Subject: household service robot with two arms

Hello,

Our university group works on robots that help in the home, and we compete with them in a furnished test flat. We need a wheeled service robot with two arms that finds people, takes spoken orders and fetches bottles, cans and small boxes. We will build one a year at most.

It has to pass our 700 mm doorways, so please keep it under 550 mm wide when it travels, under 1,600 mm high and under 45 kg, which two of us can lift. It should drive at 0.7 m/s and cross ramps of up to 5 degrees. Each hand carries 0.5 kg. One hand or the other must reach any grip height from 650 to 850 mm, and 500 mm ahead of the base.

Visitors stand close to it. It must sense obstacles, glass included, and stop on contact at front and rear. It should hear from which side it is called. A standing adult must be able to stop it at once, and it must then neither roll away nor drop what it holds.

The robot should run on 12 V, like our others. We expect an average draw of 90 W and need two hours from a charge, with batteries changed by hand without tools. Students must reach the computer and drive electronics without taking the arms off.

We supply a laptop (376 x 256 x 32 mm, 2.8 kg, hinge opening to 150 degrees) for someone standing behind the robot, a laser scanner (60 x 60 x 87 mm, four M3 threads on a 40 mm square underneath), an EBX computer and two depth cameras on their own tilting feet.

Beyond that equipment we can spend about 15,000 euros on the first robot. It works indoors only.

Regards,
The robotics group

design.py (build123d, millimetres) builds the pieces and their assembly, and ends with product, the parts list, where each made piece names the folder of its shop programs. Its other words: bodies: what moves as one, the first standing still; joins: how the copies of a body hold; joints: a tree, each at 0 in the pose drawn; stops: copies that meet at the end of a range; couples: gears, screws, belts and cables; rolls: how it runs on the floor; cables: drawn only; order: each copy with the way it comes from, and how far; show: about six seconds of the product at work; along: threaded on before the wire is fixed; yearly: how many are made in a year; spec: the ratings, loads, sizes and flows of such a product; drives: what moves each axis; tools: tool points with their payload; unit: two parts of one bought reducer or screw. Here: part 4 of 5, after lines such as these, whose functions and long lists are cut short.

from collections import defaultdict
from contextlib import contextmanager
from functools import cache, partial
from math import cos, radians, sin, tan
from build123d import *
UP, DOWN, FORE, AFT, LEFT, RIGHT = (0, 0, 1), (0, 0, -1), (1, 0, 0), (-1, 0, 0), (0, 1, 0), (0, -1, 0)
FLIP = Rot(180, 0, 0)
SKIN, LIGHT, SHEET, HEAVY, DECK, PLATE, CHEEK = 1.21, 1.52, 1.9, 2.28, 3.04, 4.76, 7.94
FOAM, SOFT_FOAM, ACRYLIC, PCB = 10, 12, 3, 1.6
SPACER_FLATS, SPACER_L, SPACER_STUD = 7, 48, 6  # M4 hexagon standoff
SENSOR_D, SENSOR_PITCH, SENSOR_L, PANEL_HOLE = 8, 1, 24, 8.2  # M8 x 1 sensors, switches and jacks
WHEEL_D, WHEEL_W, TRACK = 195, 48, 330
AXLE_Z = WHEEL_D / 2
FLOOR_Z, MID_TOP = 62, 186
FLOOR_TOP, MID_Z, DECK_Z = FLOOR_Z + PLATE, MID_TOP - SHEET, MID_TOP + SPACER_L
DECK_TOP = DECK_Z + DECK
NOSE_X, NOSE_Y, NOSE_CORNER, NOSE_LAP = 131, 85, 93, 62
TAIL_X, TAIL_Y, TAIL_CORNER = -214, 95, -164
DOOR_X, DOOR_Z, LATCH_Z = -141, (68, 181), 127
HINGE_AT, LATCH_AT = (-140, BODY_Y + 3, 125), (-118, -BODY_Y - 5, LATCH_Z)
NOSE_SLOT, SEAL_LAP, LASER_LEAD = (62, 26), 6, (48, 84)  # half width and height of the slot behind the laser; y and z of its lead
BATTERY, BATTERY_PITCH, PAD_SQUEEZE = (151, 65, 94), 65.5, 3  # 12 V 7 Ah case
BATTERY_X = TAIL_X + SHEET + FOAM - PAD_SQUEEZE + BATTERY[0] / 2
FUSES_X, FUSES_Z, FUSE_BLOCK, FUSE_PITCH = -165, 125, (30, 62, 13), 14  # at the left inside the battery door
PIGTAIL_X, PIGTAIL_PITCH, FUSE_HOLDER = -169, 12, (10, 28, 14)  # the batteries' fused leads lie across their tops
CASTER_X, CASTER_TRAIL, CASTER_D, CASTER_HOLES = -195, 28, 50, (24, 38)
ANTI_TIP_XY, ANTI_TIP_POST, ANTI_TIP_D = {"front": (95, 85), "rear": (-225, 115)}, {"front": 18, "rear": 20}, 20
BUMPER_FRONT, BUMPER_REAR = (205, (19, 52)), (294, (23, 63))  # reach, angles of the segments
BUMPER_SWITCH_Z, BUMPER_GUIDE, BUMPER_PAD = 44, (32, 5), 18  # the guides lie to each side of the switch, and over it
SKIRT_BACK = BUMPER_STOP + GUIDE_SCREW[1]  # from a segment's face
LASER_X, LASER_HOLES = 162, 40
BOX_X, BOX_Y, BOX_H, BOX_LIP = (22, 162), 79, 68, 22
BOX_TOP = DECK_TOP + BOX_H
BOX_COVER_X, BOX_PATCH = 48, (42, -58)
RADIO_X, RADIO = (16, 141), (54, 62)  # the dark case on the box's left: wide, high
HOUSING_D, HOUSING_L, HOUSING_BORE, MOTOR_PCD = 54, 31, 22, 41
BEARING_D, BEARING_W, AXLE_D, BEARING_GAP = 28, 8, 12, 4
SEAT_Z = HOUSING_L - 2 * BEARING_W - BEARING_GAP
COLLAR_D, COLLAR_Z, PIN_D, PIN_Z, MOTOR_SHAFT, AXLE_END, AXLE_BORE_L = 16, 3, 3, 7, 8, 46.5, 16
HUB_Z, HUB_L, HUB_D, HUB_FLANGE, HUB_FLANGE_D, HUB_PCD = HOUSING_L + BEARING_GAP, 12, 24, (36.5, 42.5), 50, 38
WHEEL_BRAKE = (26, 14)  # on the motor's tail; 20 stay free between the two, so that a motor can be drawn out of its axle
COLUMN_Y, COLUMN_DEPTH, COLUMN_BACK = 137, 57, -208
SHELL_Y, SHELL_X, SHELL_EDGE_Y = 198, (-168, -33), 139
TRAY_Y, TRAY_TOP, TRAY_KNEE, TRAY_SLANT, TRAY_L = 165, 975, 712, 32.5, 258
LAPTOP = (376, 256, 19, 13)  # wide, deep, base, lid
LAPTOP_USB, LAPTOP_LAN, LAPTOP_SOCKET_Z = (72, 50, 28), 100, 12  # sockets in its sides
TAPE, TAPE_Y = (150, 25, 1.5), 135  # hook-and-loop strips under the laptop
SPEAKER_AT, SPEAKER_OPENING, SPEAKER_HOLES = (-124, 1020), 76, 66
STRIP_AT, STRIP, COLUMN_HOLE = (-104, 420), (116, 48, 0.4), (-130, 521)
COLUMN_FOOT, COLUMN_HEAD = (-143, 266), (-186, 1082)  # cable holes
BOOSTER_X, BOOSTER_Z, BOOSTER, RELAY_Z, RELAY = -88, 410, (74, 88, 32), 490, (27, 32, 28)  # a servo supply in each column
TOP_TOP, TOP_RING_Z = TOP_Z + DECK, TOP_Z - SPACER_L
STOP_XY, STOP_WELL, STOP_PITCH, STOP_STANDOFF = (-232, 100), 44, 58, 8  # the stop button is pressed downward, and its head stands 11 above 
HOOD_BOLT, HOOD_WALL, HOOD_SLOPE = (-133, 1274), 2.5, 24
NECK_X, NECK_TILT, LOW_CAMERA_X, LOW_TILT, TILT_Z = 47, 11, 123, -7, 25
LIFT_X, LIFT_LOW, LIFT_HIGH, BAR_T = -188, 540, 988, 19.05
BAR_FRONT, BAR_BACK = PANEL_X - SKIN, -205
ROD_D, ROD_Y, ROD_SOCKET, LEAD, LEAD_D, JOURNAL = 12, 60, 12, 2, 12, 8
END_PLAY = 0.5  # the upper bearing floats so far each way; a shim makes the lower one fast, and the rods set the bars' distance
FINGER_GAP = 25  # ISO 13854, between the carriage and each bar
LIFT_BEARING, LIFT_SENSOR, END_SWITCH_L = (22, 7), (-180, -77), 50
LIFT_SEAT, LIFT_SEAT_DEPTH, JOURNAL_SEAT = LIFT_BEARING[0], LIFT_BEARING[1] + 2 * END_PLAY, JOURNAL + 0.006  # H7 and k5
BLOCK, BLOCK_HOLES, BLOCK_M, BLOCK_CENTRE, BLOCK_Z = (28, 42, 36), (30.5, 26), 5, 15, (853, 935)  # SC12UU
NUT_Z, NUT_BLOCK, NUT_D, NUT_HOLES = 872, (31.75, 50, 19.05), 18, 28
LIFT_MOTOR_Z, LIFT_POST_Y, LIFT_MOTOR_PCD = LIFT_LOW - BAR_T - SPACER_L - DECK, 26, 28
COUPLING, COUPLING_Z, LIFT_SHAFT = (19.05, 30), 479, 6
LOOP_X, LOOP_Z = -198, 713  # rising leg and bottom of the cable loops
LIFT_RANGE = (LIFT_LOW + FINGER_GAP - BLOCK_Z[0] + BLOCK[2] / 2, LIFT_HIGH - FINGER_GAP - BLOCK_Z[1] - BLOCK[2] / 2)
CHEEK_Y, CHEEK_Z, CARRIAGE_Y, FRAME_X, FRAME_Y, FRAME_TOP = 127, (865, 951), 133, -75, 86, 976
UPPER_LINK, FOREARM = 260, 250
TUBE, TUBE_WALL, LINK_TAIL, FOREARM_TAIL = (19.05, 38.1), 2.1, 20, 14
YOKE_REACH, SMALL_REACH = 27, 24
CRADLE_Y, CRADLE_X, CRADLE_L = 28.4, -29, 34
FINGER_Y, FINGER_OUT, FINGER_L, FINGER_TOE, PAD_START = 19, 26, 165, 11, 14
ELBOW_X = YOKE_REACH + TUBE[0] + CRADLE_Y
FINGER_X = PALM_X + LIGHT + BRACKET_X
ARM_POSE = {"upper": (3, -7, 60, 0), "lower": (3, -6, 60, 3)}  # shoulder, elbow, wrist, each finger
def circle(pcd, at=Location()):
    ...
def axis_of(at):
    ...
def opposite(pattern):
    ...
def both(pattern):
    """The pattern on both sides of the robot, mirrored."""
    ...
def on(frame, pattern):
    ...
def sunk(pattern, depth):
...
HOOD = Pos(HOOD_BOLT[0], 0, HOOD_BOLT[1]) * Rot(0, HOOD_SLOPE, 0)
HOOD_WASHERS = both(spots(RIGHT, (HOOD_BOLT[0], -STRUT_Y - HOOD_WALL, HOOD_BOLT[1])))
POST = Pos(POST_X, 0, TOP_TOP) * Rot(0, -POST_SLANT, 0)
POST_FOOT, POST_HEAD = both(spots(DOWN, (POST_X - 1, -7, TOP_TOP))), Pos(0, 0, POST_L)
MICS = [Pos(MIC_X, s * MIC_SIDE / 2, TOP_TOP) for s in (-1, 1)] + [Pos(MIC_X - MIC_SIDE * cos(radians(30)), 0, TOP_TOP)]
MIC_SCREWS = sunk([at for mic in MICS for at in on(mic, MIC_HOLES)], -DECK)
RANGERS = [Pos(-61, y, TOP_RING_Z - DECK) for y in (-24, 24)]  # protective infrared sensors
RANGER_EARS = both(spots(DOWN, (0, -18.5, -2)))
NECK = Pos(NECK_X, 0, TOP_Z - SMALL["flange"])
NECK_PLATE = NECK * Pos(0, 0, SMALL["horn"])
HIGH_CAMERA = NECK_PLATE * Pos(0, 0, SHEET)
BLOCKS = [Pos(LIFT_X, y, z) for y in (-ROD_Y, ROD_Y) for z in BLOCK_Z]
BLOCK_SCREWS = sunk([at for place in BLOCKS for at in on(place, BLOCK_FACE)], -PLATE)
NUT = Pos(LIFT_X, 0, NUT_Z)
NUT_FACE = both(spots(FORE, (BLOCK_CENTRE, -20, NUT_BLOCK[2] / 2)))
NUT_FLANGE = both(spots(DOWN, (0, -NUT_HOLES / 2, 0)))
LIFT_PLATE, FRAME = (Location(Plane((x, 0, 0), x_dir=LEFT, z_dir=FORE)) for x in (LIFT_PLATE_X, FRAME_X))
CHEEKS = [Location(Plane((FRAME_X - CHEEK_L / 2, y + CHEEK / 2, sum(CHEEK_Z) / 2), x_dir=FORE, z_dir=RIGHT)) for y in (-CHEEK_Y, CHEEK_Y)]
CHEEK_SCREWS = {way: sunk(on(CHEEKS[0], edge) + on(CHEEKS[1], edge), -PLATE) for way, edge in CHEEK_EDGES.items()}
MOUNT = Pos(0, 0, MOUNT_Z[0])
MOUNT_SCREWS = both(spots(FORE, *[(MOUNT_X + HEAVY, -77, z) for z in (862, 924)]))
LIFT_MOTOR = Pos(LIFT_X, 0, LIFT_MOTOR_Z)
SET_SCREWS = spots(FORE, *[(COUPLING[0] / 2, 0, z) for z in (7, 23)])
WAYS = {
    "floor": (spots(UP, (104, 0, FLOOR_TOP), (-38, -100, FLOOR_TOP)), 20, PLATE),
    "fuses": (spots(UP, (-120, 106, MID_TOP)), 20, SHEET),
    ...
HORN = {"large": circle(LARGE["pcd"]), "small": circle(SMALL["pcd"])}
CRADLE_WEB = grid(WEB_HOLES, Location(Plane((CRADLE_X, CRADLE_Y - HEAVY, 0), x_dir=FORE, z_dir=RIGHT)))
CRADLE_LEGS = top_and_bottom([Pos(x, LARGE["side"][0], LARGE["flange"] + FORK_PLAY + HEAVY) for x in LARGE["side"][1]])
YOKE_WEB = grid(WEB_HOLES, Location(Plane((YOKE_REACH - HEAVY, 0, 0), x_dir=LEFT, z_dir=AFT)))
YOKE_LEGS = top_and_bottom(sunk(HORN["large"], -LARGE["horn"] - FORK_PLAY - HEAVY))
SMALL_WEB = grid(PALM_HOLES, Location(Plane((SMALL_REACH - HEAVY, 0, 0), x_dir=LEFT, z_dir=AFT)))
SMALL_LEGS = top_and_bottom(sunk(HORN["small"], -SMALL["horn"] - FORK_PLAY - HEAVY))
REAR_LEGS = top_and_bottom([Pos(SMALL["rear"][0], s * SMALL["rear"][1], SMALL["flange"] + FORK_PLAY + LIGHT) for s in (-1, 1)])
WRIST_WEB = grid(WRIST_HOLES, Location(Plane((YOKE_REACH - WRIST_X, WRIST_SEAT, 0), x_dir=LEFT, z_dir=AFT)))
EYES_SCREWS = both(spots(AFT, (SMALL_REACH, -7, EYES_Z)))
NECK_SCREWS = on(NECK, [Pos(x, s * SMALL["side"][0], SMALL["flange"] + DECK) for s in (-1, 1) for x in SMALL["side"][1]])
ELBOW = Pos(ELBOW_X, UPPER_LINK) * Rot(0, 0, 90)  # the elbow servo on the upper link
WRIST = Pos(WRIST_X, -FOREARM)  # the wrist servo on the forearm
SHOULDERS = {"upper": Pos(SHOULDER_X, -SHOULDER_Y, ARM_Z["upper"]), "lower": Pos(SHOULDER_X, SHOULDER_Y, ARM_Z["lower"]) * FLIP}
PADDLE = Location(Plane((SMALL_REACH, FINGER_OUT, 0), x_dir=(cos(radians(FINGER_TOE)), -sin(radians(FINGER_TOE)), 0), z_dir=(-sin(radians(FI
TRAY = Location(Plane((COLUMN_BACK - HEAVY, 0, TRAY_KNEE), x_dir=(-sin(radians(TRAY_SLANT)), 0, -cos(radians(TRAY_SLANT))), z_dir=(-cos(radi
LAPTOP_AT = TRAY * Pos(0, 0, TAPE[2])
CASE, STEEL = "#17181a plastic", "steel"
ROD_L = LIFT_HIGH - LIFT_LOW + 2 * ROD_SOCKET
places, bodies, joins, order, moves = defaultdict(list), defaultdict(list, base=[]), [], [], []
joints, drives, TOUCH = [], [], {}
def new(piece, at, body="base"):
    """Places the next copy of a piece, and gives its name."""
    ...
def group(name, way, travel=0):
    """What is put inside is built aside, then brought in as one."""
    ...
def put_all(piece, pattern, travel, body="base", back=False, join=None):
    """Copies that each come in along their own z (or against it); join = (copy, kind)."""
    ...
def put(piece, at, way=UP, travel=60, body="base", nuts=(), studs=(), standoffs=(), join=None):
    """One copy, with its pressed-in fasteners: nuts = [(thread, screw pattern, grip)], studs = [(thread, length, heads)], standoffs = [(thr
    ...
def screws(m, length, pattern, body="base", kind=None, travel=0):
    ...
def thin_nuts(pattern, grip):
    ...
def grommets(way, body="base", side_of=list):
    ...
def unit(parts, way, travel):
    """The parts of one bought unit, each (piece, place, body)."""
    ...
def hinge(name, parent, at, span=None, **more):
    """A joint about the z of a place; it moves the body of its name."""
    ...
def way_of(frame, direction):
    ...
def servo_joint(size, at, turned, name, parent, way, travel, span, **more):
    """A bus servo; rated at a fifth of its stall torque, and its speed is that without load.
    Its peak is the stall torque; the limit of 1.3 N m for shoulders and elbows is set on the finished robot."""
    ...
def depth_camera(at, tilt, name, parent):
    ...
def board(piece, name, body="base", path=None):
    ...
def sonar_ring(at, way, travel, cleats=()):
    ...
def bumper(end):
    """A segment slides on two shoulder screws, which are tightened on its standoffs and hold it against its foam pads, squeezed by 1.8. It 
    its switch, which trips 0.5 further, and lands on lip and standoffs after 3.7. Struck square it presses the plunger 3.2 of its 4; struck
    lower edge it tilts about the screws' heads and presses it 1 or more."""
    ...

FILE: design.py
def wheel_drive(hand):
    at, wheel = DRIVES[hand], f"{hand} wheel"
    out, s = axis_of(at), -1 if hand == "right" else 1
    mine = (lambda pattern: pattern) if hand == "right" else opposite
    with group(f"{hand} drive", UP, 140):
        put(f"{hand.title()} side wall", side(s * WALL_Y), nuts=[(4, mine(WALL_SCREWS), PLATE + SHEET), (4, mine(WALL_POSTS), DECK + SPACER_L + 2 * SHEET), (3, mine(NOSE_SCREWS), 2 * SHEET),
                                                                  (3, (LATCH_SCREWS if hand == "right" else HINGE_SCREWS)["wall"], 1.5 + SHEET)], studs=[(3, 8, BRACKET_STUDS)] * (hand == "right"))
        if hand == "right":
            with group("battery sockets", LEFT, 12):
                put("Plug bracket", Location())
                put_all("Battery socket", BATTERY_PLUGS, 10, back=True)
                screws(3, 5, PLUG_SCREWS)
            put_all("Nut M3", [stud * FLIP for stud in sunk(BRACKET_STUDS, SHEET + LIGHT)], 8)
        face = at * Pos(0, 0, -SHEET)
        motor = unit([("Wheel motor", face, "base"), ("Wheel motor shaft", face, wheel)], -out, 25)
        with group(f"{hand} axle", out, 30):
            put("Bearing housing", at)
            axle = None
            for z in (SEAT_Z, SEAT_Z + BEARING_W + BEARING_GAP):
                inner = unit([("Wheel bearing outer ring", at * Pos(0, 0, z), "base"), ("Wheel bearing inner ring", at * Pos(0, 0, z), wheel)], out, 50)[1]
                if not axle:
                    axle = put("Axle", at, -out, 50, wheel)
                    put("Outer spacer", at * Pos(0, 0, z + BEARING_W), out, 40)
                put("Inner spacer", at * Pos(0, 0, z + BEARING_W), out, 40, wheel)
                joins.append([inner, axle, "press"])  # the outer rings slide into their H7 seat, and the retainer shuts them in
            put("Key", at, UP, 30, wheel, join=(axle, "press"))
        put_all("Bearing retainer", [at * Pos(0, 0, HOUSING_L)], 20)
        screws(4, 40, on(at, MOTOR_SCREWS))
        put_all("Cross pin", on(at, PIN_HOLE), HOUSING_D / 2 + COLLAR_D, wheel, join=(axle, "press"))
        put("Wheel hub", at, out, 20, wheel)
        put_all("Axle washer", [at * Pos(0, 0, HUB_Z + HUB_L)], 10, wheel)
        screws(4, 10, [at * Pos(0, 0, HUB_Z + HUB_L + 1.5)], wheel)
    screws(4, 10, mine(WALL_SCREWS))
    hinge(wheel, "base", Pos(0, s * TRACK / 2, AXLE_Z) * Rot(-90, 0, 0))
    drives.append({"joint": wheel, "by": motor, "rated": 2.3, "peak": 5, "speed": 470, "brake": True})


def link_with_yoke(piece, at, body):
    """A tube, with the nut plate and the yoke at its root."""
    tube = put(piece, at, body=body)
    root = way_of(at, RIGHT if piece == "Upper link" else LEFT)
    put("Nut plate", at * Location(Plane((YOKE_REACH + TUBE_WALL, 0, 0), x_dir=LEFT, z_dir=AFT)), root, 40, body, join=(tube, "glue"))
    put("Large yoke", at, way_of(at, AFT), 20, body)
    screws(3, 8, on(at, YOKE_WEB), body)
    return tube


def arm(name):
    """Shoulder, elbow, wrist and two fingers. The lower arm is the upper one turned over."""
    shoulder, elbow, wrist = (f"{name} {joint}" for joint in ("shoulder", "elbow", "wrist"))
    q1, q2, q3, q4 = ARM_POSE[name]
    root = SHOULDERS[name]
    upper = root * Rot(0, 0, q1)
    fore = upper * Pos(ELBOW_X, UPPER_LINK) * Rot(0, 0, q2)
    hand = fore * WRIST * Rot(0, 0, q3)
    upright = hand * FLIP if name == "lower" else hand
    put("Servo cradle", root, way_of(root, RIGHT), 30, "lift")
    screws(3, 8, on(root, CRADLE_WEB), "lift")
    with group(f"{name} arm", [way_of(root, RIGHT) * 12, Vector(150, 0, 0)]):
        tube = link_with_yoke("Upper link", upper, shoulder)
        put("Nut plate", upper * Location(Plane((YOKE_REACH + TUBE[0] - TUBE_WALL, UPPER_LINK + CRADLE_X, 0), x_dir=LEFT, z_dir=FORE)), way_of(upper, LEFT), 40, shoulder, join=(tube, "glue"))
        put("Servo cradle", upper * ELBOW, way_of(upper, FORE), 20, shoulder)
        screws(3, 8, on(upper * ELBOW, CRADLE_WEB), shoulder)
        put("Link cap", upper * Location(Plane((YOKE_REACH + TUBE[0] / 2, -LINK_TAIL, 0), x_dir=AFT if name == "upper" else FORE, z_dir=LEFT)), way_of(upper, RIGHT), 15, shoulder, join=(tube, "glue"))
        servo_joint("Large", root, upper, shoulder, "lift", way_of(upper, AFT), 40, (-102 - q1, 3 - q1))
        screws(2.5, 6, on(upper, YOKE_LEGS), shoulder)
        servo_joint("Large", upper * ELBOW, fore, elbow, shoulder, way_of(upper, FORE), 30, (-7 - q2, 165 - q2))
        screws(2.5, 6, on(upper * ELBOW, CRADLE_LEGS), shoulder)
        with group(f"{name} forearm", way_of(fore, FORE), 40):
            link_with_yoke("Forearm", fore, elbow)
            put("Wrist bracket", fore * WRIST, way_of(fore, RIGHT), 45, elbow, nuts=[(3, on(fore * WRIST, WRIST_WEB), TUBE_WALL + LIGHT)])
            screws(3, 6, on(fore * WRIST, WRIST_WEB), elbow)
            servo_joint("Small", fore * WRIST, hand, wrist, elbow, way_of(fore, FORE), 30, (-100 - q3, 63 - q3))
            screws(2, 6, on(fore * WRIST, REAR_LEGS), elbow)
        screws(2.5, 6, on(fore, YOKE_LEGS), elbow)
        with group(f"{name} hand", way_of(hand, FORE), 35):
            ahead = way_of(hand, FORE)
            put("Small yoke", hand, body=wrist)
            put("Sensor bracket", upright, ahead, 10, wrist)
            put("Palm", hand * Pos(FINGER_X, 0), ahead, 10, wrist, nuts=[(3, on(hand, SMALL_WEB), HEAVY + 2 * LIGHT)])
            screws(3, 8, on(hand, SMALL_WEB), wrist)
            for k, seat in enumerate((hand * Pos(FINGER_X, FINGER_Y), hand * Pos(FINGER_X, -FINGER_Y) * FLIP), 1):
                finger, swung = f"{name} finger {k}", seat * Rot(0, 0, q4)
                servo_joint("Small", seat, swung, finger, wrist, ahead, 25, (-0.5 - q4, 55 - q4), after={wrist: -q3})
                screws(2, 6, on(seat, REAR_LEGS), wrist)
                with group(finger, way_of(swung, FORE), 35):
                    put("Small yoke", swung, body=finger)
                    plate = put("Finger", swung, way_of(swung, FORE), 10, finger, nuts=[(3, on(swung, SMALL_WEB), HEAVY + SHEET)])
                    screws(3, 6, on(swung, SMALL_WEB), finger)
                    pad = "Blue finger pad" if name == "upper" else "Dark finger pad"
                    put_all(pad, [swung * PADDLE * Pos(0, 0, SHEET)] + [swung * PADDLE * FLIP] * (name == "lower"), 12, finger, join=(plate, "glue"))
                    if name == "upper":
                        TOUCH[finger] = Location(Plane((swung * PADDLE * Pos(42, 22 if k == 1 else -22)).position, x_dir=way_of(swung * PADDLE, AFT if k == 1 else FORE), z_dir=-axis_of(swung * PADDLE)))
                        put_all("Touch sensor", [TOUCH[finger]], 6, finger, join=(plate, "glue"))
                screws(2, 6, on(swung, SMALL_LEGS), finger)
            eyes = put("Hand sensor", upright, UP, 40, wrist)
            screws(3, 8, on(upright, EYES_SCREWS), wrist)
        screws(2, 6, on(hand, SMALL_LEGS), wrist)
    screws(2.5, 6, on(root, CRADLE_LEGS), "lift")
    return {"root": root, "upper": upper, "fore": fore, "hand": upright, "eyes": eyes}


# Chassis
put("Floor plate", AT_FLOOR)
grommets("floor")
caster = Pos(CASTER_X, 0, FLOOR_Z)
caster_axle = Pos(CASTER_X - CASTER_TRAIL, 0, CASTER_D / 2) * Rot(-90, 0, 0)
unit([("Caster plate", caster, "base"), ("Caster fork", caster, "caster swivel"), ("Caster wheel", caster_axle, "caster wheel")], DOWN, 30)
hinge("caster swivel", "base", caster)
hinge("caster wheel", "caster swivel", caster_axle)
screws(4, 8, CASTER_SCREWS)
tray = put("Battery tray", AT_WALLS, studs=[(3, 10, TRAY_STUDS), (3, 8, FUSE_STUDS)])
put_all("Nut M3", [at * FLIP for at in sunk(TRAY_STUDS, LIGHT + PLATE)], 8)
bumper("front")
bumper("rear")
for end, piece in (("front", "Front anti-tip post"), ("rear", "Anti-tip post")):
    feet = sunk(ANTI_TIP_STUDS[end], HEAVY + ANTI_TIP_POST[end])
    put_all(piece, feet, 12, back=True)
    put_all("Ball caster", feet, 12, back=True)
put_all("Fuse block", [FUSES_AT], 12)
put_all("Nut M3", on(FUSES_AT, FUSE_EARS), 8)
wheel_drive("right")
wheel_drive("left")
with group("nose with fans", FORE, 90):
    nose = put("Nose", AT_WALLS)
    put_all("Nose seal", [Location(Plane((NOSE_X - SHEET - FOAM, 0, FLOOR_TOP), x_dir=LEFT, z_dir=FORE))], 15, back=True, join=(nose, "glue"))
    put_all("Fan", sunk(GRILLES, SHEET), 15, back=True)
    screws(3, 8, FAN_SCREWS)
screws(3, 6, both(NOSE_SCREWS))
put("Laser shelf", Pos(LASER_X, 0, FLOOR_Z))
screws(4, 10, SHELF_SCREWS)
put("Laser scanner", Pos(LASER_X, 0, SHELF_TOP), UP, 120)
screws(3, 12, LASER_SCREWS)
for k, socket in enumerate(BATTERY_PLUGS):  # each battery gets its fused lead on the bench, and is plugged in once it stands in the tray
    y = (k - 1) * BATTERY_PITCH
    with group(f"battery {k + 1}", AFT, 170):
        battery = put("Battery", Pos(BATTERY_X, y, FLOOR_TOP + LIGHT), join=(tray, "rests"))
        put("Fuse holder", Pos(PIGTAIL_X + k * PIGTAIL_PITCH, y - 4, FLOOR_TOP + LIGHT + BATTERY[2]), UP, 10, join=(battery, "rests"))
    put("Battery plug", socket, AFT, 30, join=(f"Battery socket-{k + 1}", "press"))  # held by its sprung contacts
with group("battery door", AFT, 90):
    door = put("Battery door", Pos(0, 0, DOOR_Z[0]), body="door", nuts=[(3, HINGE_SCREWS["door"] + LATCH_SCREWS["door"], 1.5 + SHEET)])
    put_all("Door pad", [Location(Plane((TAIL_X + SHEET, 0, 120), x_dir=LEFT, z_dir=FORE))], 15, "door", join=(door, "glue"))
unit([("Fixed hinge leaf", Pos(HINGE_AT), "base"), ("Moving hinge leaf", Pos(HINGE_AT), "door")], LEFT, 15)
unit([("Latch base", Pos(LATCH_AT), "base"), ("Latch lever", Pos(LATCH_AT), "latch"), ("Latch keeper", Pos(LATCH_AT), "door")], RIGHT, 15)
screws(3, 5, HINGE_SCREWS["wall"] + LATCH_SCREWS["wall"])
screws(3, 5, HINGE_SCREWS["door"] + LATCH_SCREWS["door"], "door")
hinge("latch", "base", Pos(LATCH_AT), (0, 60), holds_by=["Latch lever-1", "Latch keeper-1"])
hinge("door", "base", Pos(HINGE_AT) * FLIP, (0, 140), after={"latch": 60}, holds_by=["Latch lever-1", "Latch keeper-1"])
tyres = {}
for hand, at in DRIVES.items():
    tyres[hand] = unit([("Tyre", at, f"{hand} wheel"), ("Wheel rim", at, f"{hand} wheel")], axis_of(at), 60)[0]
    screws(5, 10, on(at, HUB_SCREWS), f"{hand} wheel")

# Electronics bay and base deck
with group("mid deck", UP, 60):
    put("Mid deck", AT_MID, nuts=[(4, DECK_POSTS + HATCH_POSTS, DECK + SPACER_L + SHEET)], standoffs=[(3, 8, BOARD_SCREWS[name], PCB) for name in BASE_BOARDS])
    grommets("mid deck")
    grommets("fuses")
sonar_ring(RINGS[0], UP, 60)
sonar_ring(RINGS[1], UP, 60)
put_all("Spacer", sunk(both(WALL_POSTS) + DECK_POSTS, DECK + SPACER_L), 55)
with group("base deck", UP, 40):
    put("Base deck", AT_DECK, nuts=[(5, both(FOOT_SCREWS), SHEET + DECK), (3, PANEL_FOOT, SKIN + DECK), (3, on(AUDIO_AT, AUDIO_EARS), 2 + DECK)])
    put_all("Beam receiver", sunk(BEAMS, -2), 26)
    thin_nuts(BEAMS, DECK)
screws(4, 10, both(WALL_POSTS) + DECK_POSTS)

# Columns
SIDES = (("right", -1, lambda pattern: pattern), ("left", 1, opposite))
for hand, s, mine in SIDES:
    with group(f"{hand} column", UP, 30):
        nuts = [(4, mine(HEAD_SCREWS), DECK + SHEET), (4, mine(TRAY_SCREWS), HEAVY + SHEET), (3, mine(SHELL_SCREWS + TRIM_SCREWS + LEG_SCREWS), SKIN + SHEET), (3, mine(SPEAKER_SCREWS), 2 + SHEET)]
        put(f"{hand.title()} column", side(s * COLUMN_Y), nuts=nuts + [(3, on(SOCKETS, SOCKET_SCREWS) + on(WARNINGS, LAMP_SCREWS), SKIN + SHEET)] * (hand == "left"),
            studs=[(3, 8, mine(COLUMN_STUDS))])
        put_all("Loudspeaker", [SPEAKER if hand == "right" else Location(Plane((SPEAKER_AT[0], WEB_Y, SPEAKER_AT[1]), x_dir=FORE, z_dir=LEFT))], 65)
        screws(3, 6, mine(SPEAKER_SCREWS))
        grommets("column foot", side_of=mine)
        grommets("column head", side_of=mine)
        for piece, at in (("Step-up converter", BOOSTER_AT), ("Servo relay", RELAY_AT)):
            put_all(piece, [at if hand == "right" else Pos(0, 2 * WEB_Y) * at * FLIP], 65)
        put_all("Nut M3", mine(SUPPLY_NUTS), 8)
        if hand == "left":
            put_all("Cover strip", [side(COLUMN_Y) * Pos(STRIP_AT)], 5, join=("Left column-1", "glue"))
            with group("socket plate", RIGHT, 35):
                plate = put("Socket plate", SOCKETS)
                put_all("Charger socket", on(SOCKETS, JACKS[:1]), 16)
                put_all("Jack", on(SOCKETS, JACKS[1:]), 16)
                put_all("Audio jack", on(SOCKETS, AUDIO_JACKS), 20)
                for piece, at in zip(("Green lamp", "Red lamp", "Amber lamp"), on(SOCKETS, LAMPS)):
                    put_all(piece, [at], 20)
                thin_nuts(on(SOCKETS, JACKS + AUDIO_JACKS + LAMPS), SKIN)
                put_all("Keystone socket", [SOCKETS * KEYSTONE], 30, join=(plate, "snap"))
            screws(3, 5, on(SOCKETS, SOCKET_SCREWS))
            with group("lamp plate", RIGHT, 25):
                put("Lamp plate", WARNINGS)
                for piece, at in zip(("Red lamp", "Yellow lamp"), on(WARNINGS, PILOTS)):
                    put_all(piece, [at], 20)
                thin_nuts(on(WARNINGS, PILOTS), SKIN)
            screws(3, 5, on(WARNINGS, LAMP_SCREWS))
    screws(5, 8, mine(FOOT_SCREWS))

# Lift
with group("lift", AFT, 160):
    def lift_end(at, fast):
        """An end bar with its bearing, and its switch, which touches nothing and trips 1.5 before the stop."""
        with group(f"lift bar {len(places['Lift bar']) + 1}", -axis_of(at), 30):
            put("Lift bar", at)
            if fast:
                put_all("Bearing shim", sunk([at], LIFT_SEAT_DEPTH), 12)
            seat = at * Pos(0, 0, -LIFT_BEARING[1] - (0 if fast else END_PLAY))
            inner = unit([("Lift bearing outer ring", seat, "base"), ("Lift bearing inner ring", seat, "lift screw")], axis_of(at), 12)[1]
            joins.append([inner, "Lead screw-1", "press"])  # the outer ring slides into its seat, and the retainer shuts it in
            put_all("Lift retainer", [at], 10)
            screws(4, 8, on(at, RETAINER_SCREWS))
            switch = [at * Pos(LIFT_SENSOR[0] - LIFT_X, LIFT_SENSOR[1])]
            put_all("End switch", sunk(switch, 0.5 - FINGER_GAP), END_SWITCH_L, back=True)
            thin_nuts(switch, BAR_T)

    def lock_rods(at):
        screws(4, 8, sunk(on(at, ROD_LOCKS), LIFT_X - BAR_BACK - ROD_D / 2 - 8), kind="ISO4026", travel=14)

    lift_end(BARS[0], True)
    rods = put_all("Guide rod", [Pos(LIFT_X, y, LIFT_LOW - ROD_SOCKET) for y in (-ROD_Y, ROD_Y)], 20)
    lock_rods(BARS[0])
    sleeves = put_all("Stop sleeve", [Pos(LIFT_X, y, LIFT_LOW) for y in (-ROD_Y, ROD_Y)], ROD_L)
    with group("slide", UP, 190):
        put("Lift plate", LIFT_PLATE, body="lift")
        for at in BLOCKS:
            put("Bushing block", at, AFT, 20, "lift")
        screws(BLOCK_M, 12, BLOCK_SCREWS, "lift")
        with group("nut block", AFT, 40):
            put("Nut block", NUT, body="lift")
            unit([("Lead nut", NUT, "lift"), ("Lead screw", BARS[0], "lift screw")], DOWN, 130)
            screws(3, 12, sunk(on(NUT, NUT_FLANGE), -5), "lift")
        screws(4, 12, sunk(on(NUT, NUT_FACE), -PLATE), "lift")
        for at in CHEEKS:
            put("Cheek", at, FORE, 20, "lift")
        screws(4, 12, CHEEK_SCREWS[AFT], "lift")
    collars = [put("Stop collar", Pos(LIFT_X, y, LIFT_HIGH - FINGER_GAP), UP, 45, join=(rod, "clamp")) for y, rod in zip((-ROD_Y, ROD_Y), rods)]
    lift_end(BARS[1], False)
    lock_rods(BARS[1])
    put_all("Cable bush", both([Pos(LIFT_X + BAR_CABLE[0], BAR_CABLE[1], LIFT_HIGH + BAR_T)]), 25)
    coupling = Pos(LIFT_X, 0, COUPLING_Z)
    put("Coupling", coupling, DOWN, 25, "lift screw")
    screws(4, 6, sunk(on(coupling, SET_SCREWS[1:]), COUPLING[0] / 2 - JOURNAL / 2 + 0.5 - 6), "lift screw", "ISO4026")
    put_all("Spacer", on(BARS[0], BAR_POSTS), 10)
    with group("lift motor", DOWN, 25):
        put("Lift motor plate", LIFT_MOTOR)
        lift_motor = unit([("Lift motor", LIFT_MOTOR, "base"), ("Lift motor shaft", LIFT_MOTOR, "lift screw")], DOWN, 28)
        screws(3, 8, circle(LIFT_MOTOR_PCD, LIFT_MOTOR * Pos(0, 0, DECK)))
    screws(4, 10, sunk(on(BARS[0], BAR_POSTS), -SPACER_L - DECK))
    screws(4, 6, sunk(on(coupling, SET_SCREWS[:1]), COUPLING[0] / 2 - LIFT_SHAFT / 2 + 0.5 - 6), "lift screw", "ISO4026")
screws(4, 10, both(BAR_SCREWS))
joints.append({"name": "lift", "type": "slide", "on": "base", "moves": "lift", "at": (LIFT_X, 0, NUT_Z), "axis": UP, "range": list(LIFT_RANGE)})
hinge("lift screw", "base", BARS[0])
drives.append({"joint": "lift", "by": lift_motor, "rated": 100, "peak": 250, "speed": 30, "brake": False})  # through the screw, which locks itself
put("Centre panel", Location(), FORE, 250, nuts=[(3, KICK_SCREWS, 2 * SKIN)])
screws(4, 8, PANEL_SCREWS)

# Carriage and arms
put("Carriage frame", FRAME, FORE, 60, "lift", standoffs=[(3, 10, BOARD_SCREWS["servo"], PCB)])
screws(4, 12, CHEEK_SCREWS[FORE], "lift")
board("Servo board", "servo", "lift")
for k, at in enumerate(CHEEKS, 1):
    order.append({"put": [new("Cable tie", at, "lift")], "in_place": "tied"})
    joins.append([f"Cable tie-{k}", f"Cheek-{k}", "tie"])
put_all("Spacer", sunk(MOUNT_SCREWS, HEAVY + SPACER_L), 20, "lift")
put("Arm mount", MOUNT, FORE, 30, "lift", nuts=[(3, on(shoulder, CRADLE_WEB), 2 * HEAVY) for shoulder in SHOULDERS.values()])
screws(4, 10, MOUNT_SCREWS, "lift")
ARMS = {name: arm(name) for name in ("upper", "lower")}

# Head
put("Cross beam", BEAM * Pos(0, 0, -SKIN), UP, 120, nuts=[(3, both(BEAM_SCREWS), SHEET + SKIN)])
screws(3, 5, both(BEAM_SCREWS))
with group("head", UP, 90):
    put("Top deck", AT_TOP, nuts=[(4, STRUT_SCREWS, 2 * DECK), (4, TOP_POSTS, 2 * DECK + SPACER_L), (3, on(BUTTONS, BUTTON_SCREWS), SKIN + DECK)])
    grommets("top deck")
    servo_joint("Small", NECK, NECK, "neck pan", "base", DOWN, 20, (-90, 90))
    screws(2, 8, NECK_SCREWS)
    put("Neck plate", NECK_PLATE, UP, 10, "neck pan")
    screws(2, 6, sunk(on(NECK_PLATE, HORN["small"]), -SHEET), "neck pan")
    for at in MICS:
        put("Boundary microphone", at, UP, 30)
    screws(3, 10, MIC_SCREWS)
    put("Microphone post", POST)
    screws(4, 10, sunk(POST_FOOT, -DECK))
    put("Back box", BACK_BOX, DOWN, 30, nuts=[(3, BACK_BOX_SCREWS, DECK + SHEET)])
    screws(3, 8, BACK_BOX_SCREWS)
    put("Stop plate", STOP_AT, DOWN, 20, standoffs=[(3, STOP_STANDOFF, STOP_SCREWS, DECK)])
    screws(3, 8, STOP_SCREWS)
    put_all("Stop button", [STOP_AT], 50)
    put_all("Stop button nut", [STOP_AT * Pos(0, 0, -SHEET) * FLIP], 40)
    with group("button plate", UP, 25):
        put("Button plate", BUTTONS)
        for piece, at in zip(("Yellow button", "Brake button", "Red button"), on(BUTTONS, PUSHES)):
            put_all(piece, [at], 20)
        thin_nuts(on(BUTTONS, PUSHES), SKIN)
    screws(3, 6, on(BUTTONS, BUTTON_SCREWS))
    for (hand, s, mine), at in zip(SIDES, STRUTS):
        put(f"{hand.title()} strut", at)
    screws(4, 8, STRUT_SCREWS)
    high_bar_name, HIGH_BAR = depth_camera(HIGH_CAMERA, NECK_TILT, "neck tilt", "neck pan")
    screws(3, 8, on(NECK_PLATE, FOOT_HOLES), "neck pan")
    put_all("Spacer", sunk(TOP_POSTS, DECK + SPACER_L), 10)
    with group("top sonar array", DOWN, 60):
        put("Sonar floor", RINGS[2] * Pos(0, 0, -DECK), standoffs=[(3, 8, BOARD_SCREWS["top sonar"], PCB)])
        grommets("sonar floor")
        board("Sonar board", "top sonar")
        for at in RANGERS:
            put("Infrared sensor", at, DOWN, 10)
            screws(3, 5, on(at, RANGER_EARS))
        beams = [Pos(at.position.X, at.position.Y, TOP_RING_Z - DECK) * FLIP for at in BEAMS]
        put_all("Beam emitter", sunk(beams, -2), 26)
        thin_nuts(beams, DECK)
        sonar_ring(RINGS[2], UP, 55, RING_CLEATS)
        screws(3, 8, sunk(RING_CLEATS, -DECK))
    screws(4, 10, TOP_POSTS)
screws(4, 8, both(HEAD_SCREWS))
put("Webcam", HIGH_BAR, axis_of(HIGH_BAR), 30, "neck tilt", join=(high_bar_name, "clamp"))  # by its own sprung clip
joins.append([put("Webcam stay", HIGH_BAR, way_of(HIGH_BAR, (-0.6, 0, 0.8)), 40, "neck tilt", join=(high_bar_name, "glue")), "Webcam-1", "glue"])  # double-sided tape
put_all("Microphone stud", [POST * POST_HEAD * Pos(0, 0, 9)], 14)
put_all("Shotgun microphone", [POST * POST_HEAD], 12)

# The boards go in under the finished torso, the way they come out again; then rear cover, kick panel, hatch, and the box with the lower camera
OUT_FRONT = [Vector(0, 0, SPACER_L + 10), Vector(420, 0, 0)]
for piece, name in (("Sonar board", "rear sonar"), ("Power board", "power"), ("Controller board", "controller")):
    board(piece, name, path=OUT_FRONT)
put("Audio interface", AUDIO_AT, [Vector(0, 0, 4), Vector(420, 0, 0)])
screws(3, 8, on(AUDIO_AT, AUDIO_EARS))
put("Rear cover", Pos(0, 0, DECK_TOP), [Vector(0, 0, 4), Vector(-120, 0, 0)], nuts=[(3, both(COVER_SCREWS), SHEET + SKIN)])
screws(3, 5, both(COVER_SCREWS))
put("Kick panel", Location(), [Vector(3, 0, 0), Vector(0, 0, 6), Vector(350, 0, 0)])
screws(3, 5, KICK_SCREWS)
screws(3, 6, PANEL_FOOT)
board("Sonar board", "front sonar")
board("Computer", "computer")
put_all("Spacer", sunk(HATCH_POSTS, DECK + SPACER_L), 55)
put("Deck hatch", AT_DECK, UP, 30, nuts=[(3, BOX_SCREWS, 2 + LIGHT + DECK)])
screws(4, 10, HATCH_POSTS)
put("Box tray", Pos(0, 0, DECK_TOP), UP, 30, nuts=[(3, on(lid, LID_SCREWS), 2 * LIGHT) for lid in LIDS])
grommets("box")
put_all("Rocker switch", [ROCKER_AT], 20, join=("Box tray-1", "snap"))
put("Converter", CONVERTER_AT, UP, 75)
put("USB hub", HUB_AT, [Vector(0, 0, 4), Vector(20, 0, 0), Vector(0, 0, 75)])
screws(3, 8, BOX_SCREWS, travel=75)
with group("box lids", UP, 75):
    put("Right box lid", LIDS[0])
    grommets("lid")
    put("Left box lid", LIDS[1], LEFT, 20)
    depth_camera(LOW_CAMERA, LOW_TILT, "low camera tilt", "base")
    screws(3, 8, sunk(on(LOW_CAMERA, FOOT_HOLES), -LIGHT))
screws(3, 5, on(LIDS[0], LID_SCREWS) + on(LIDS[1], LID_SCREWS))
put_all("Patch", [Pos(*BOX_PATCH, BOX_TOP)], 5, join=("Right box lid-1", "glue"))
put_all("Box side cover", [side(-BOX_Y) * Pos(0, DECK_TOP)], 10, join=("Box tray-1", "glue"))
patches = put_all("Patch", [side(BOX_Y + TAPE[2]) * Pos(RADIO_AT.position.X + s * 36, DECK_TOP + BOX_H / 2) for s in (-1, 1)], 5, back=True, join=("Box tray-1", "glue"))
radio = put("Wireless adapter", RADIO_AT, [Vector(0, 1, 0), Vector(160, 0, 0)])
joins.extend([radio, patch, "glue"] for patch in patches)  # hooks and loops; it peels off by hand

# Shells, laptop and hood
for hand, s, mine in SIDES:
    out = (0, s, 0)
    put(f"{hand.title()} rear trim", side(s * (SHELL_Y - 2 * SKIN)), [Vector(0, s * 70, 0)], nuts=[(3, mine(SEAM_SCREWS), 2 * SKIN)])
    screws(3, 5, mine(TRIM_SCREWS))
    with group(f"{hand} shell", out, 70):
        shell = put(f"{hand.title()} leg shell", side(s * SHELL_Y), studs=[(3, 8, mine(LEG_STUDS))])
        put(f"{hand.title()} side shell", side(s * (SHELL_Y - SKIN)), (0, -s, 0), 70)
        guard = put(f"{hand.title()} wheel guard", side(s * (SHELL_Y - SKIN)), (0, -s, 0), 70)
        put_all("Nut M3", [at * FLIP for at in sunk(mine(LEG_STUDS), 2 * SKIN)], 8)
        if hand == "right":
            put_all("Stop button", [FRONT_STOP], 50)
            put_all("Stop button nut", [FRONT_STOP * Pos(0, 0, -SKIN) * FLIP], 40)
        for (x, z), y, turn, base in ((leg(231, -1), SHELL_Y + SKIN, 28, shell), ((12, 64), SHELL_Y, 12, guard)):
            put_all("Patch", [Location(Plane((x, s * y, z), x_dir=(cos(radians(turn)), 0, sin(radians(turn))), z_dir=out))], 5, join=(base, "glue"))
    screws(3, 5, mine(SHELL_SCREWS + SEAM_SCREWS + LEG_SCREWS))
tray = put("Laptop tray", Location(), AFT, 60)
screws(4, 8, both(TRAY_SCREWS))
tapes = put_all("Laptop tape", [TRAY * Pos(TRAY_L / 2, s * TAPE_Y) for s in (-1, 1)], 10, join=(tray, "glue"))
laptop = put("Laptop", LAPTOP_AT, [axis_of(TRAY) * 25, Vector(-120, 0, 0)])
joins.extend([laptop, tape, "glue"] for tape in tapes)  # it stands on the tray's lip, and hooks and loops hold it; it peels off by hand
put("Hood", HOOD, UP, 60)
put_all("Hood washer", HOOD_WASHERS, 8)
screws(6, 16, sunk(HOOD_WASHERS, -1.6))
put_all("Lock nut M6", [at * FLIP for at in sunk(HOOD_WASHERS, HOOD_WALL + DECK)], 14)


# ---------------------------------------------------------------- cables

# Rails
#   BAT     12 V, 75 A peak   three 7 Ah batteries in parallel. Each has a 25 A fuse at its plus tab and 2.5 mm2 to an XT60 plug inside the battery door,
#                             which isolates it; from the three sockets to the fuse block at the door's other side
#   CHARGE  14.7 V, 2 A       from a lead-acid charger; three-pole socket of the socket plate, diode and 3 A resettable fuse on the power board
#   DRIVES  12 V, 15 A fuse   2.5 mm2 to an XT60 on the power board; relay K1; XT30 and 1.5 mm2 to the controller board
#   SERVOS  12 V, 2 x 25 A    2.5 mm2 to a 30 A relay and a step-up converter in each column; 22 A at the most
#   18.5 V, 2 x 15 A          1.5 mm2 through the lift's loops to a Mini-Fit plug each on the servo board; right: upper arm and neck, left: lower arm
#   LOGIC   12 V, 10 A fuse   1 mm2, relay K3; converter, and behind resettable fuses audio interface (2 A), controller (1 A) and fans (0.5 A);
#                             the controller gives its sensors 12 V through a further 0.2 A
#   5 V, 5 A                  step-down converter on the power board; computer, and USB hub behind 1.5 A; neither plug fits a 12 V socket
#   12 V regulated, 4 A       converter in the deck box, which limits its current; laser scanner, both depth cameras, three outlets
#   BRAKES  12 V, 0.25 A      from K2 through a diode, or from the brake button, which also works with the robot switched off
# The rocker switch pulls in K3 through a 1.1 A fuse. The yellow button pulls in K2, which holds itself and feeds both brakes and the coils of K1 and of both servo relays.
# Two stop buttons lie in series, the second with a plug behind the right shell. Either drops K2, and so does that plug when it is out.
# So does a controller that is in reset (red button) or blank: wheels, lift and servos are cut, the brakes fall in, the computers
# run on, and nothing moves again until the yellow button has been pressed. All buttons but the second stop button lie on the top deck, out of the way of lift and arms.
# The brakes hold 2.3 N m a wheel, 47 N in all, against 32 N on a 5 deg ramp, and stop the robot from 0.8 m/s in 0.26 m on the level. The lift's screw locks itself.
# The controller reads the batteries' voltage whenever it is on: at 11.3 V it lights the yellow lamp and has the computer shut down, and at 11 V it stops driving.
# Under 10.6 V for some seconds, a monitor on the power board drops K3 and with it every load, until the batteries are charged to over 12 V.
# Lamps: green for on, red for motors live, amber for the charger; on the lamp plate yellow for low batteries and red for a fault. The laptop has its own battery.
# Drives
#   wheel motors and encoders   a VNH5019 each (3.6 A rated, 8 A peak) and timer inputs; 6-core lead, Mini-Fit plug
#   wheel brakes                1.5 W each, open while they are fed; a 2-core lead each to the power board
#   lift motor and encoder      DRV8871 (1.7 A rated, 3 A peak) and timer input; 6-core lead, Mini-Fit plug; it stops when the encoder lags
#   11 bus servos, 2 hand sensors   own drivers and position sensors; RS-485 and 18.5 V from the servo board. Stalled, a large one takes 2.6 A and a small one 1.9:
#                               each shoulder has a 3 A fuse and its own lead, the neck a 2 A fuse; the rest of an arm takes 8.3 A through a 10 A fuse, a VH plug
#                               and a 1 mm2 trunk, with a spliced drop to each servo. An arm takes 10.9 A of its converter's 15, and 12.8 with the neck.
#   camera tilt motors          inside the cameras, by their leads
# Sensors
#   24 sonars: three sonar boards, each with eight reed relays that switch the live pole of one transducer onto its ranging module; every housing is on minus.
#   An 8-core lead each to the controller, which ends the module's blanking after 0.9 ms, so that they range from 0.15 m; 10 bumper switches,
#   2 end switches, 2 infrared sensors, 2 break beams and the red button: controller inputs; finger touch sensors: hand sensor;
#   laser, lower camera, wireless adapter and audio interface: USB hub; upper camera, webcam, servo board and hub: laptop by USB;
#   4 microphones, 2 loudspeakers and 3 audio jacks: audio interface; controller: computer by USB; computer: laptop by Ethernet through the socket plate
# A lead with several cores is drawn as one cable, and one that serves several parts as a chain from part to part
cables = []
LEAD_BLACK, LEAD_RED, LEAD_GREY, LEAD_WHITE, LEAD_ORANGE = "black rubber", "#b3201c plastic", "#8d9094 plastic", "#e4e4e0 plastic", "#d4602a plastic"
POLES = ((LEAD_RED, -1), (LEAD_BLACK, 1))
BAY_Z, CELLAR_Z, RUN_Y = 222, 175, 166  # levels of the runs over and under the boards, and the middle of the bundle in a column
LOOSE = object()


def bent(corners, r):
    """The ends of the straight legs between the corners (body, place), with their directions."""
    legs, through = [b - a for (_, a), (_, b) in zip(corners, corners[1:])], []
    wanted = [0, *(r * tan(radians(a.get_angle(b)) / 2) for a, b in zip(legs, legs[1:])), 0]
    share = [min(1, 0.98 * leg.length / (wanted[k] + wanted[k + 1] + 1e-9)) for k, leg in enumerate(legs)]
    for k, (body, at) in enumerate(corners):
        cut = wanted[k] * min(share[max(k - 1, 0):k + 1])
        for leg, s in [(legs[k - 1], -1)] * (k > 0) + [(legs[k % len(legs)], 1)] * (k < len(legs)):
            through.append([body, [round(v, 2) for v in at + leg.normalized() * s * cut], [round(v, 3) for v in leg.normalized()]])
    return through


def cable(d, finish, *route, r=0):
    """From corner to corner, bent at four diameters or at r. A body's name says what carries the corners after it; at LOOSE it stands in a free bow."""
    body, runs = "base", [[]]
    for item in route:
        if isinstance(item, str):
            body = item
        elif item is LOOSE:
            runs.append([])
        else:
            runs[-1].append((body, Vector(item)))
    cables.append({"d": d, "finish": finish, "through": [end for run in runs for end in bent(run, max(r, 4 * d))]})


def pair(d, *route):
    """The two single wires of a fan or a button, side by side."""
    for finish, u in POLES:
        cable(d, finish, *[Vector(p) + Vector(1, 0.6, 0.6) * u * d / 2 for p in route])


def within(frame, *points):
    return [(frame * Pos(p)).position for p in points]


def plug(name, socket, rise=BAY_Z - MID_Z - 8, aside=(0, 0)):
    """Out of a board's socket."""
    x, y = {"power": POWER_PLUGS, "controller": CONTROLLER_PLUGS, "servo": SERVO_PLUGS}.get(name, SONAR_PLUGS)[socket]
    return within(BOARDS[name][1], *[(x + aside[0], y + aside[1], z) for z in (PCB + 1, rise)])


def lane(k, pitch=4.2):
    """The place of a cable in a bundle: one in the middle, then three rounds of six."""
    reach, turn = ((1, 0), (3 ** 0.5, 30), (2, 0))[(k - 1) // 6] if k else (0, 0)
    return pitch * reach * cos(radians(60 * k + turn)), pitch * reach * sin(radians(60 * k + turn))


def up_column(s, k):
    """From the foot of a column to the run at its back; s is -1 on the right."""
    (u, v), (x, z) = lane(k), COLUMN_FOOT
    return [(x + u, s * (RUN_Y - v), z + v), (x + u, s * (RUN_Y - v), z + 40), (COLUMN_HEAD[0] + u, s * (RUN_Y - v), z + 130)]


def into_column(s, k):
    """Up through the base deck and into the foot of a column."""
    (u, v), (x, z) = lane(k), COLUMN_FOOT
    return [(x + u, s * (88 - v), BAY_Z), (x + u, s * (88 - v), z + v), *up_column(s, k)]


def from_audio(s, k):
    (u, v), (x, z) = lane(k), COLUMN_FOOT
    return [(AUDIO_AT.position.X + 20, s * (45 - u), z + v), (x + u, s * (45 - u), z + v), *up_column(s, k)]


def out_of_column(s, k, y=112):
    (u, v), (x, z) = lane(k), COLUMN_HEAD
    return [(x + u, s * (RUN_Y - v), z - 90), (x + u, s * (RUN_Y - v), z - v), (x + u, s * y, z - v)]


def to_laptop(s, k):
    """Out of a column by the notch in its trim, and into a USB socket in the laptop's side; the first point lies in the column."""
    y, z, out = s * (178 - 5 * k), 815 - 14 * k, LAPTOP[0] / 2 + 16 + 5 * k
    return [(-201.5, y, z + s * 95), (-201.5, y, z), (-201.5, s * out, z), *within(LAPTOP_AT, *[(LAPTOP_USB[k], -s * v, LAPTOP_SOCKET_Z) for v in (out, LAPTOP[0] / 2 - 8)])]


def into_box(k, x, y, z):
    """Up through the floor of the deck box, and down onto a unit."""
    u, v = lane(k, 6)
    return [(76 + u, v, BAY_Z - 3), (76 + u, v, 292), (x, y, 292), (x, y, z)]


def lift_loop(s, k, socket, aside=0):
    """One of three leads a side, gripped in the upper bar and tied under a cheek. Their loop hangs free behind the lift plate; its bottom falls by half
    the stroke and stays 35 above the lower bar. They turn inward behind the socket plate's plugs, and end on the servo board."""
    u, v = lane(2 * k + 1, 2)
    fixed, y, level = (LIFT_X + BAR_CABLE[0] + u, s * (BAR_CABLE[1] + v)), s * (CHEEK_Y + (-1.7, 1.7, 0)[k]), CHEEK_Z[0] - (1.8, 1.8, 4.8)[k]
    end = plug("servo", socket, 31, (aside, 0))[::-1]
    x, lead_in, z = -145 + 3.5 * (k == 1), s * (48 - 4 * k), min(max(end[0].Z, 878), 940)
    return [(*fixed, 1056), (*fixed, LOOP_Z - v), (LOOP_X, y, LOOP_Z - v), "lift", (LOOP_X, y, level), (x, y, level), (x, lead_in, level), (-100, lead_in, z), (end[0].X, lead_in, z), *end]


def behind(socket, depth, *bend):
    """Out of the back of a part in the socket plate."""
    return within(SOCKETS * socket, (0, 0, -depth), (0, 0, -depth - 20), *bend)


def fuse_way(way, pole):
    """Out of the fuse block's front, from the bottom: three batteries, logic, drives and two servo supplies; pole -1 is plus, 1 the minus bar."""
    return within(FUSES_AT, *[(FUSE_BLOCK[0] / 2 + x, 8 * (3 - way), FUSE_BLOCK[2] / 2 + 2.5 * pole) for x in (0, 26)])


def from_fuses(way, pole):
    """And up through the mid deck."""
    start, (u, v), hole = fuse_way(way, pole)[0], lane(13 - 2 * way - (pole > 0), 3.8), WAYS["fuses"][0][0].position
    return [start, *[(hole.X + u, hole.Y + v, z) for z in (start.Z, BAY_Z)]]


# Supply and base
for finish, pole in POLES:
    for k, (battery, holder, socket) in enumerate(zip(places["Battery"], places["Fuse holder"], BATTERY_PLUGS)):
        tab = within(battery, (19 - BATTERY[0] / 2, -22 * pole, BATTERY[2] + 3))[0]
        x, z, level = holder.position.X - 2 - 2 * pole, holder.position.Z + 6, FLOOR_TOP + 25 - 8 * k - 2 * pole
        start = [tab, (tab.X, -107, tab.Z)] if (k, pole) == (0, 1) else [tab, (x, tab.Y, z)]
        if pole < 0:  # the plus lead passes its fuse
            fuse = within(holder, *[(0, s * FUSE_HOLDER[1] / 2, 6) for s in (1, -1)])
            cable(3.6, finish, *start, fuse[0])
            start = fuse[1:]
        cable(3.6, finish, *start, *[(x, -107, z), (x - 24, -107, socket.position.Z + 30)][:k], *within(socket, (0, 3.6 * pole, 42), (0, 3.6 * pole, 21)))
        round_tray = [(-75, -110, level), (-44, -110, level), (-44, 110, level), (-85, 110, level)]
        cable(3.6, finish, *within(socket, (0, 3.6 * pole, -12), (0, 3.6 * pole, -30)), *round_tray, *fuse_way(2 - k, pole)[::-1])
    cable(3.6, finish, *from_fuses(4, pole), *plug("power", "battery", aside=(0, -3.6 * pole))[::-1])
    cable(2.5, finish, *from_fuses(3, pole), *plug("power", "logic", aside=(0, -2.75 * pole))[::-1])
cable(6, LEAD_RED, *plug("power", "drives", 36), *plug("controller", "drives", 36)[::-1])
cable(3, LEAD_RED, *plug("power", "controller"), *plug("controller", "logic")[::-1])
cable(3.5, LEAD_RED, *plug("power", "computer"), (-43, 45, BAY_Z), (-43, 45, 207))
cable(3.5, LEAD_BLACK, *plug("controller", "computer"), (-43, -45, BAY_Z), (-43, -45, 207))

for (hand, s, mine), grille in zip(SIDES, GRILLES):
    x = -92 + 4 * s
    cable(5, LEAD_BLACK, *plug("controller", f"{hand} wheel"), (x, 4 * s, BAY_Z), (x, 4 * s, CELLAR_Z - 2), (-30, 4 * s, CELLAR_Z - 2), (0, 28 * s, 150), (0, 28 * s, AXLE_Z + 16.5))
    cable(3, LEAD_GREY, *plug("power", "brakes"), (-78, 4 * s, BAY_Z), (-78, 4 * s, CELLAR_Z + 3), (-20, 4 * s, CELLAR_Z + 3), (0, 17 * s, 150), (0, 17 * s, AXLE_Z + WHEEL_BRAKE[0] / 2))
    receiver = (BEAMS[0].position.X, -s * BEAMS[0].position.Y)
    cable(2, LEAD_BLACK, *plug("controller", "eyes"), (-140, s * 106, BAY_Z), (-60, s * 112, 204), (*receiver, 204), (*receiver, DECK_TOP + 2 - SENSOR_L))
    fan = within(grille, (0, 25, -SHEET - 5), (0, 42, -SHEET - 5))
    pair(1.5, *plug("power", "fans"), (-30, s * 76, BAY_Z), (108, s * 76, BAY_Z), (108, s * 76, fan[1].Z), *fan[::-1])
for end, turn, reach, first, route in (
        ("front", Location(), BUMPER_FRONT, 2, [(-100, -106, BAY_Z + 4), (60, -90, BAY_Z + 4), (108, -68, BAY_Z - 4), (108, -68, 160), (104, 0, 110), (104, 0, BUMPER_SWITCH_Z)]),
        ("rear", TURN, BUMPER_REAR, 4, [(-104, -5, BAY_Z + 4), (-104, -5, CELLAR_Z), (-38, -100, CELLAR_Z), (-38, -100, BUMPER_SWITCH_Z), (-150, -100, BUMPER_SWITCH_Z)])):
    tails = [within(face, *[(0, 0, -SKIRT_BACK - depth) for depth in (15, 27)]) for face in on(turn, bumper_faces(*reach))]
    cable(4, LEAD_GREY, *plug("controller", f"{end} bumper"), *route, *tails[first][::-1])
    for a, b in zip(tails, tails[1:]):
        cable(2, LEAD_GREY, *a, *b[::-1])

# Sonar
cable(3.5, LEAD_GREY, *plug("controller", "front sonar"), (0, -40, BAY_Z), *plug("front sonar", "bus")[::-1])
cable(3.5, LEAD_GREY, *plug("controller", "rear sonar"), *plug("rear sonar", "bus")[::-1])
cable(3.5, LEAD_GREY, *plug("controller", "top sonar"), *into_column(-1, 0), *out_of_column(-1, 0), (-150, -40, 1092), *plug("top sonar", "bus", 25)[::-1])
for ring, name in zip(RINGS, ("front sonar", "rear sonar", "top sonar")):
    for k, face in enumerate(sorted(SONARS, key=lambda at: at.position.Y)):
        start, tail = plug(name, k, 28), within(ring * face, (0, 0, -LIGHT - 23), (0, 0, -LIGHT - 11))
        past_neck = [(0, 50 * (k - 3.5), start[1].Z - 4)] * (name == "top sonar" and k in (3, 4))
        cable(1.5, LEAD_GREY, *start, *past_neck, *tail)

# Deck box, laser and lower camera
converter_top, hub_top = DECK_TOP + LIGHT + 26, DECK_TOP + LIGHT + 22
past_cooler = {s: (20, 28 * s, BAY_Z) for s in (-1, 1)}
cable(3.5, LEAD_RED, *plug("power", "converter"), past_cooler[1], *into_box(1, 118, 0, converter_top))
cable(3, LEAD_RED, *plug("power", "hub"), (20, 33, BAY_Z), *into_box(3, 44, 14, hub_top))
cable(3, LEAD_BLACK, *plug("power", "rocker"), (-40, -24, BAY_Z), past_cooler[-1], *into_box(4, 38, -35, 290)[:2], (38, -35, 290), *within(ROCKER_AT, (0, 0, -28), (0, 0, -16)))
cable(4, LEAD_BLACK, (152, 30, LASER_LEAD[1]), (152, *LASER_LEAD), (108, *LASER_LEAD), (108, 68, 150), (108, 68, BAY_Z - 3), *into_box(2, 44, 36, hub_top))
cable(3, LEAD_RED, (44, -14, hub_top), (44, -14, 284), (104, -20, 284), (104, -20, converter_top))  # 12 V into the laser's and the camera's leads
hole, ferrite = (LIDS[0].position.Y, DECK_TOP + 45), Vector(50, -18, BOX_TOP + 5.6)
cable(4, LEAD_BLACK, *within(LOW_CAMERA, (-31, -10, 4)), ferrite + Vector(24, 0, 0), ferrite - Vector(24, 0, 0), (2, -30, BOX_TOP + 8), (2, *hole), (44, *hole), (44, hole[0], hub_top))
cable(3, LEAD_BLACK, (RADIO_X[0], RADIO_AT.position.Y, hole[1] - 5), (0, RADIO_AT.position.Y, hole[1] - 5), (0, hole[0] + 4, hole[1] - 5), (52, hole[0] + 4, hole[1] - 5), (52, hole[0] + 4, hub_top))
cable(11, CASE, ferrite + Vector(13, 0, 0), ferrite - Vector(13, 0, 0))  # the ferrite that is moulded on that lead
cable(3.5, LEAD_WHITE, *into_box(5, 44, -28, hub_top)[::-1], (20, -33, BAY_Z), *into_column(-1, 15), *to_laptop(-1, 0))

# Lift and torso
cable(5, LEAD_BLACK, *plug("controller", "lift"), (-150, -35, BAY_Z), (-150, -35, 270), (-176, -45, 345), (-182, -45, LIFT_MOTOR_Z - 85), (LIFT_X, -12, LIFT_MOTOR_Z - 85))
cable(3, LEAD_BLACK, *plug("controller", "end switches"), (-158, -64, BAY_Z + 4), (-158, -66, 280), (*LIFT_SENSOR, 450), (*LIFT_SENSOR, LIFT_LOW + FINGER_GAP - 0.5 - END_SWITCH_L))
upper_switch = (LIFT_SENSOR[0], -LIFT_SENSOR[1])
cable(3, LEAD_BLACK, *plug("controller", "end switches"), *into_column(1, 7), *out_of_column(1, 7, upper_switch[1]), (*upper_switch, 1056), (*upper_switch, LIFT_HIGH - FINGER_GAP + 0.5 + END_SWITCH_L))
cable(3, LEAD_BLACK, *plug("power", "stop"), *into_column(1, 3), *out_of_column(1, 3, 116), *within(STOP_AT, (24, 12, -62), (0, 0, -62), (0, 0, -38)))
cable(3, LEAD_BLACK, *plug("power", "stop"), *into_column(-1, 10), (COLUMN_HEAD[0], -174, 840), (-112, -174, 940), *within(FRONT_STOP, (0, 0, -62), (0, 0, -38)))
for k, (button, socket) in enumerate(zip(on(BUTTONS, PUSHES), (("power", "buttons"), ("power", "buttons"), ("controller", "reset")))):
    pair(1.5, *plug(*socket), *into_column(-1, 7 + 2 * k), *out_of_column(-1, 7 + 2 * k, 120 - 8 * k), *within(button, (0, 0, -36), (0, 0, -16)))
warnings = [within(at, (0, 0, -16), (0, 0, -34)) for at in on(WARNINGS, PILOTS)]
cable(3, LEAD_GREY, *plug("controller", "lamps"), *into_column(1, 9), warnings[0][1] - Vector(20, 0, 60), *warnings[0][::-1])
cable(2, LEAD_GREY, *warnings[0], *warnings[1][::-1])

# Servo supplies
for (hand, s, mine), name in zip(SIDES, ("upper", "lower")):
    y, (top, low), relay_top = s * (WEB_Y + 16), (BOOSTER_Z + v * BOOSTER[1] / 2 for v in (1, -1)), RELAY_Z + RELAY[0] / 2
    cable(3.6, LEAD_RED, *from_fuses(5 + (s > 0), -1), *into_column(s, 13)[:4], (-136, y, 380), (-136, y, 524), (BOOSTER_X - 10, y, 524), (BOOSTER_X - 10, y, relay_top))
    cable(3.6, LEAD_RED, (BOOSTER_X - 10, y, relay_top - RELAY[0]), (BOOSTER_X - 10, y, top))
    cable(3.6, LEAD_BLACK, *from_fuses(5 + (s > 0), 1), *into_column(s, 18)[:4], (-133, y + s * 6, 380), (-133, y + s * 6, 474), (BOOSTER_X - 22, y + s * 6, 474), (BOOSTER_X - 22, y + s * 6, top))
    cable(2.5, LEAD_GREY, *plug("power", "relays"), *into_column(s, 17)[:4], (-141, y + s * 6, 380), (-141, y + s * 6, 532), (BOOSTER_X + 8, y + s * 6, 532), (BOOSTER_X + 8, y + s * 6, relay_top))
    for k, (finish, pole) in enumerate(POLES):
        u, v = lane(1 + k)
        out = [(BOOSTER_X - 20 + 6 * k, s * (RUN_Y - v), z) for z in (low, low - 24 - 4 * k)] + [(COLUMN_HEAD[0] + u, s * (RUN_Y - v), low - 24 - 4 * k)]
        cable(3.2, finish, *out, *out_of_column(s, 1 + k, BAR_CABLE[1]), *lift_loop(s, k, f"{name} supply", -2.75 * pole))
cable(3.4, LEAD_BLACK, *to_laptop(1, 2)[::-1], *out_of_column(1, 0, BAR_CABLE[1]), *lift_loop(1, 2, "usb"))

# Socket plate
cable(4, LEAD_GREY, (-43, 70, 207), (-43, 70, BAY_Z + 3), (-110, 100, BAY_Z + 3), *into_column(1, 4), *behind(KEYSTONE, 26, (-30, -70, -46))[::-1])
patch_z, lan = LIFT_LOW + 10, within(LAPTOP_AT, *[(LAPTOP_LAN, -LAPTOP[0] / 2 - v, LAPTOP_SOCKET_Z) for v in (28, -11)])
cable(5, "#2a7fd4 plastic", *within(SOCKETS * KEYSTONE, (0, 0, -8), (0, 0, 40)), (-160, 94, patch_z), (-212, 94, patch_z), (-212, 94, 640), (-226, lan[0].Y, 640), *lan)
cable(3, LEAD_RED, *plug("power", "charger"), *into_column(1, 14), *behind(JACKS[0], 13, (-30, -40, -42))[::-1])
cable(3, LEAD_GREY, *plug("power", "lamps"), *into_column(1, 15), *behind(LAMPS[0], 16, (-50, -60, -50))[::-1])
cable(3, LEAD_RED, *into_box(6, 132, -20, converter_top)[::-1], (40, 44, BAY_Z + 5), (-100, 78, BAY_Z + 5), *into_column(1, 16), *behind(JACKS[1], 13, (-40, -30, -36))[::-1])
cable(3.5, LEAD_BLACK, *from_audio(1, 10), *behind(AUDIO_JACKS[0], 16, (-40, -50, -36))[::-1])
for chain, depth in ((JACKS[1:], 13), (AUDIO_JACKS, 16), (LAMPS[:2], 16)):
    for a, b in zip(chain, chain[1:]):
        cable(2, LEAD_GREY, *behind(a, depth), *behind(b, depth)[::-1])
cable(2, LEAD_GREY, *behind(JACKS[0], 13), *behind(LAMPS[2], 16)[::-1])

# Audio
cable(3, LEAD_RED, *plug("power", "audio"), (-135, 20, BAY_Z + 4), (-140, 20, 290), (-188, 20, 290))
cable(3.5, LEAD_BLACK, (-188, 0, 290), (-146, 0, 290), (-146, 12, BAY_Z + 6), (20, 38, BAY_Z + 6), *into_box(0, 44, 0, hub_top))
for (hand, s, mine), mic in zip(SIDES, MICS):
    cable(3, LEAD_BLACK, *from_audio(s, 12), (-178, s * RUN_Y, 860), (SPEAKER_AT[0], s * RUN_Y, 940), (SPEAKER_AT[0], s * RUN_Y, SPEAKER_AT[1] - 27))
    cable(3, LEAD_BLACK, *from_audio(s, 6), *out_of_column(s, 6), (-150, s * 100, 1093), *within(mic, (0, 0, -17), (0, 0, 0)))
cable(3, LEAD_BLACK, *from_audio(-1, 3), *out_of_column(-1, 3), *within(MICS[2], (0, 0, -22), (0, 0, 0)))
cable(3, LEAD_BLACK, *from_audio(-1, 4), *out_of_column(-1, 4), (-137, 0, 1086), (-137, 0, 1140), *within(POST * POST_HEAD, (-10, 34, 0), (10, 34, 72), (10, 17, 72)))

# Head
rangers = [within(at, (-6.5, 0, -7), (-17, 0, -7)) for at in RANGERS]
cable(3, LEAD_BLACK, *plug("controller", "eyes"), *into_column(-1, 5), *out_of_column(-1, 5), (-140, -20, 1084), (-85, 0, 1084), (-85, 0, 1044), (-112, -8, 1040), (-96, -26, rangers[0][0].Z), rangers[0][0])
cable(2, LEAD_BLACK, *rangers[0], *rangers[1][::-1])
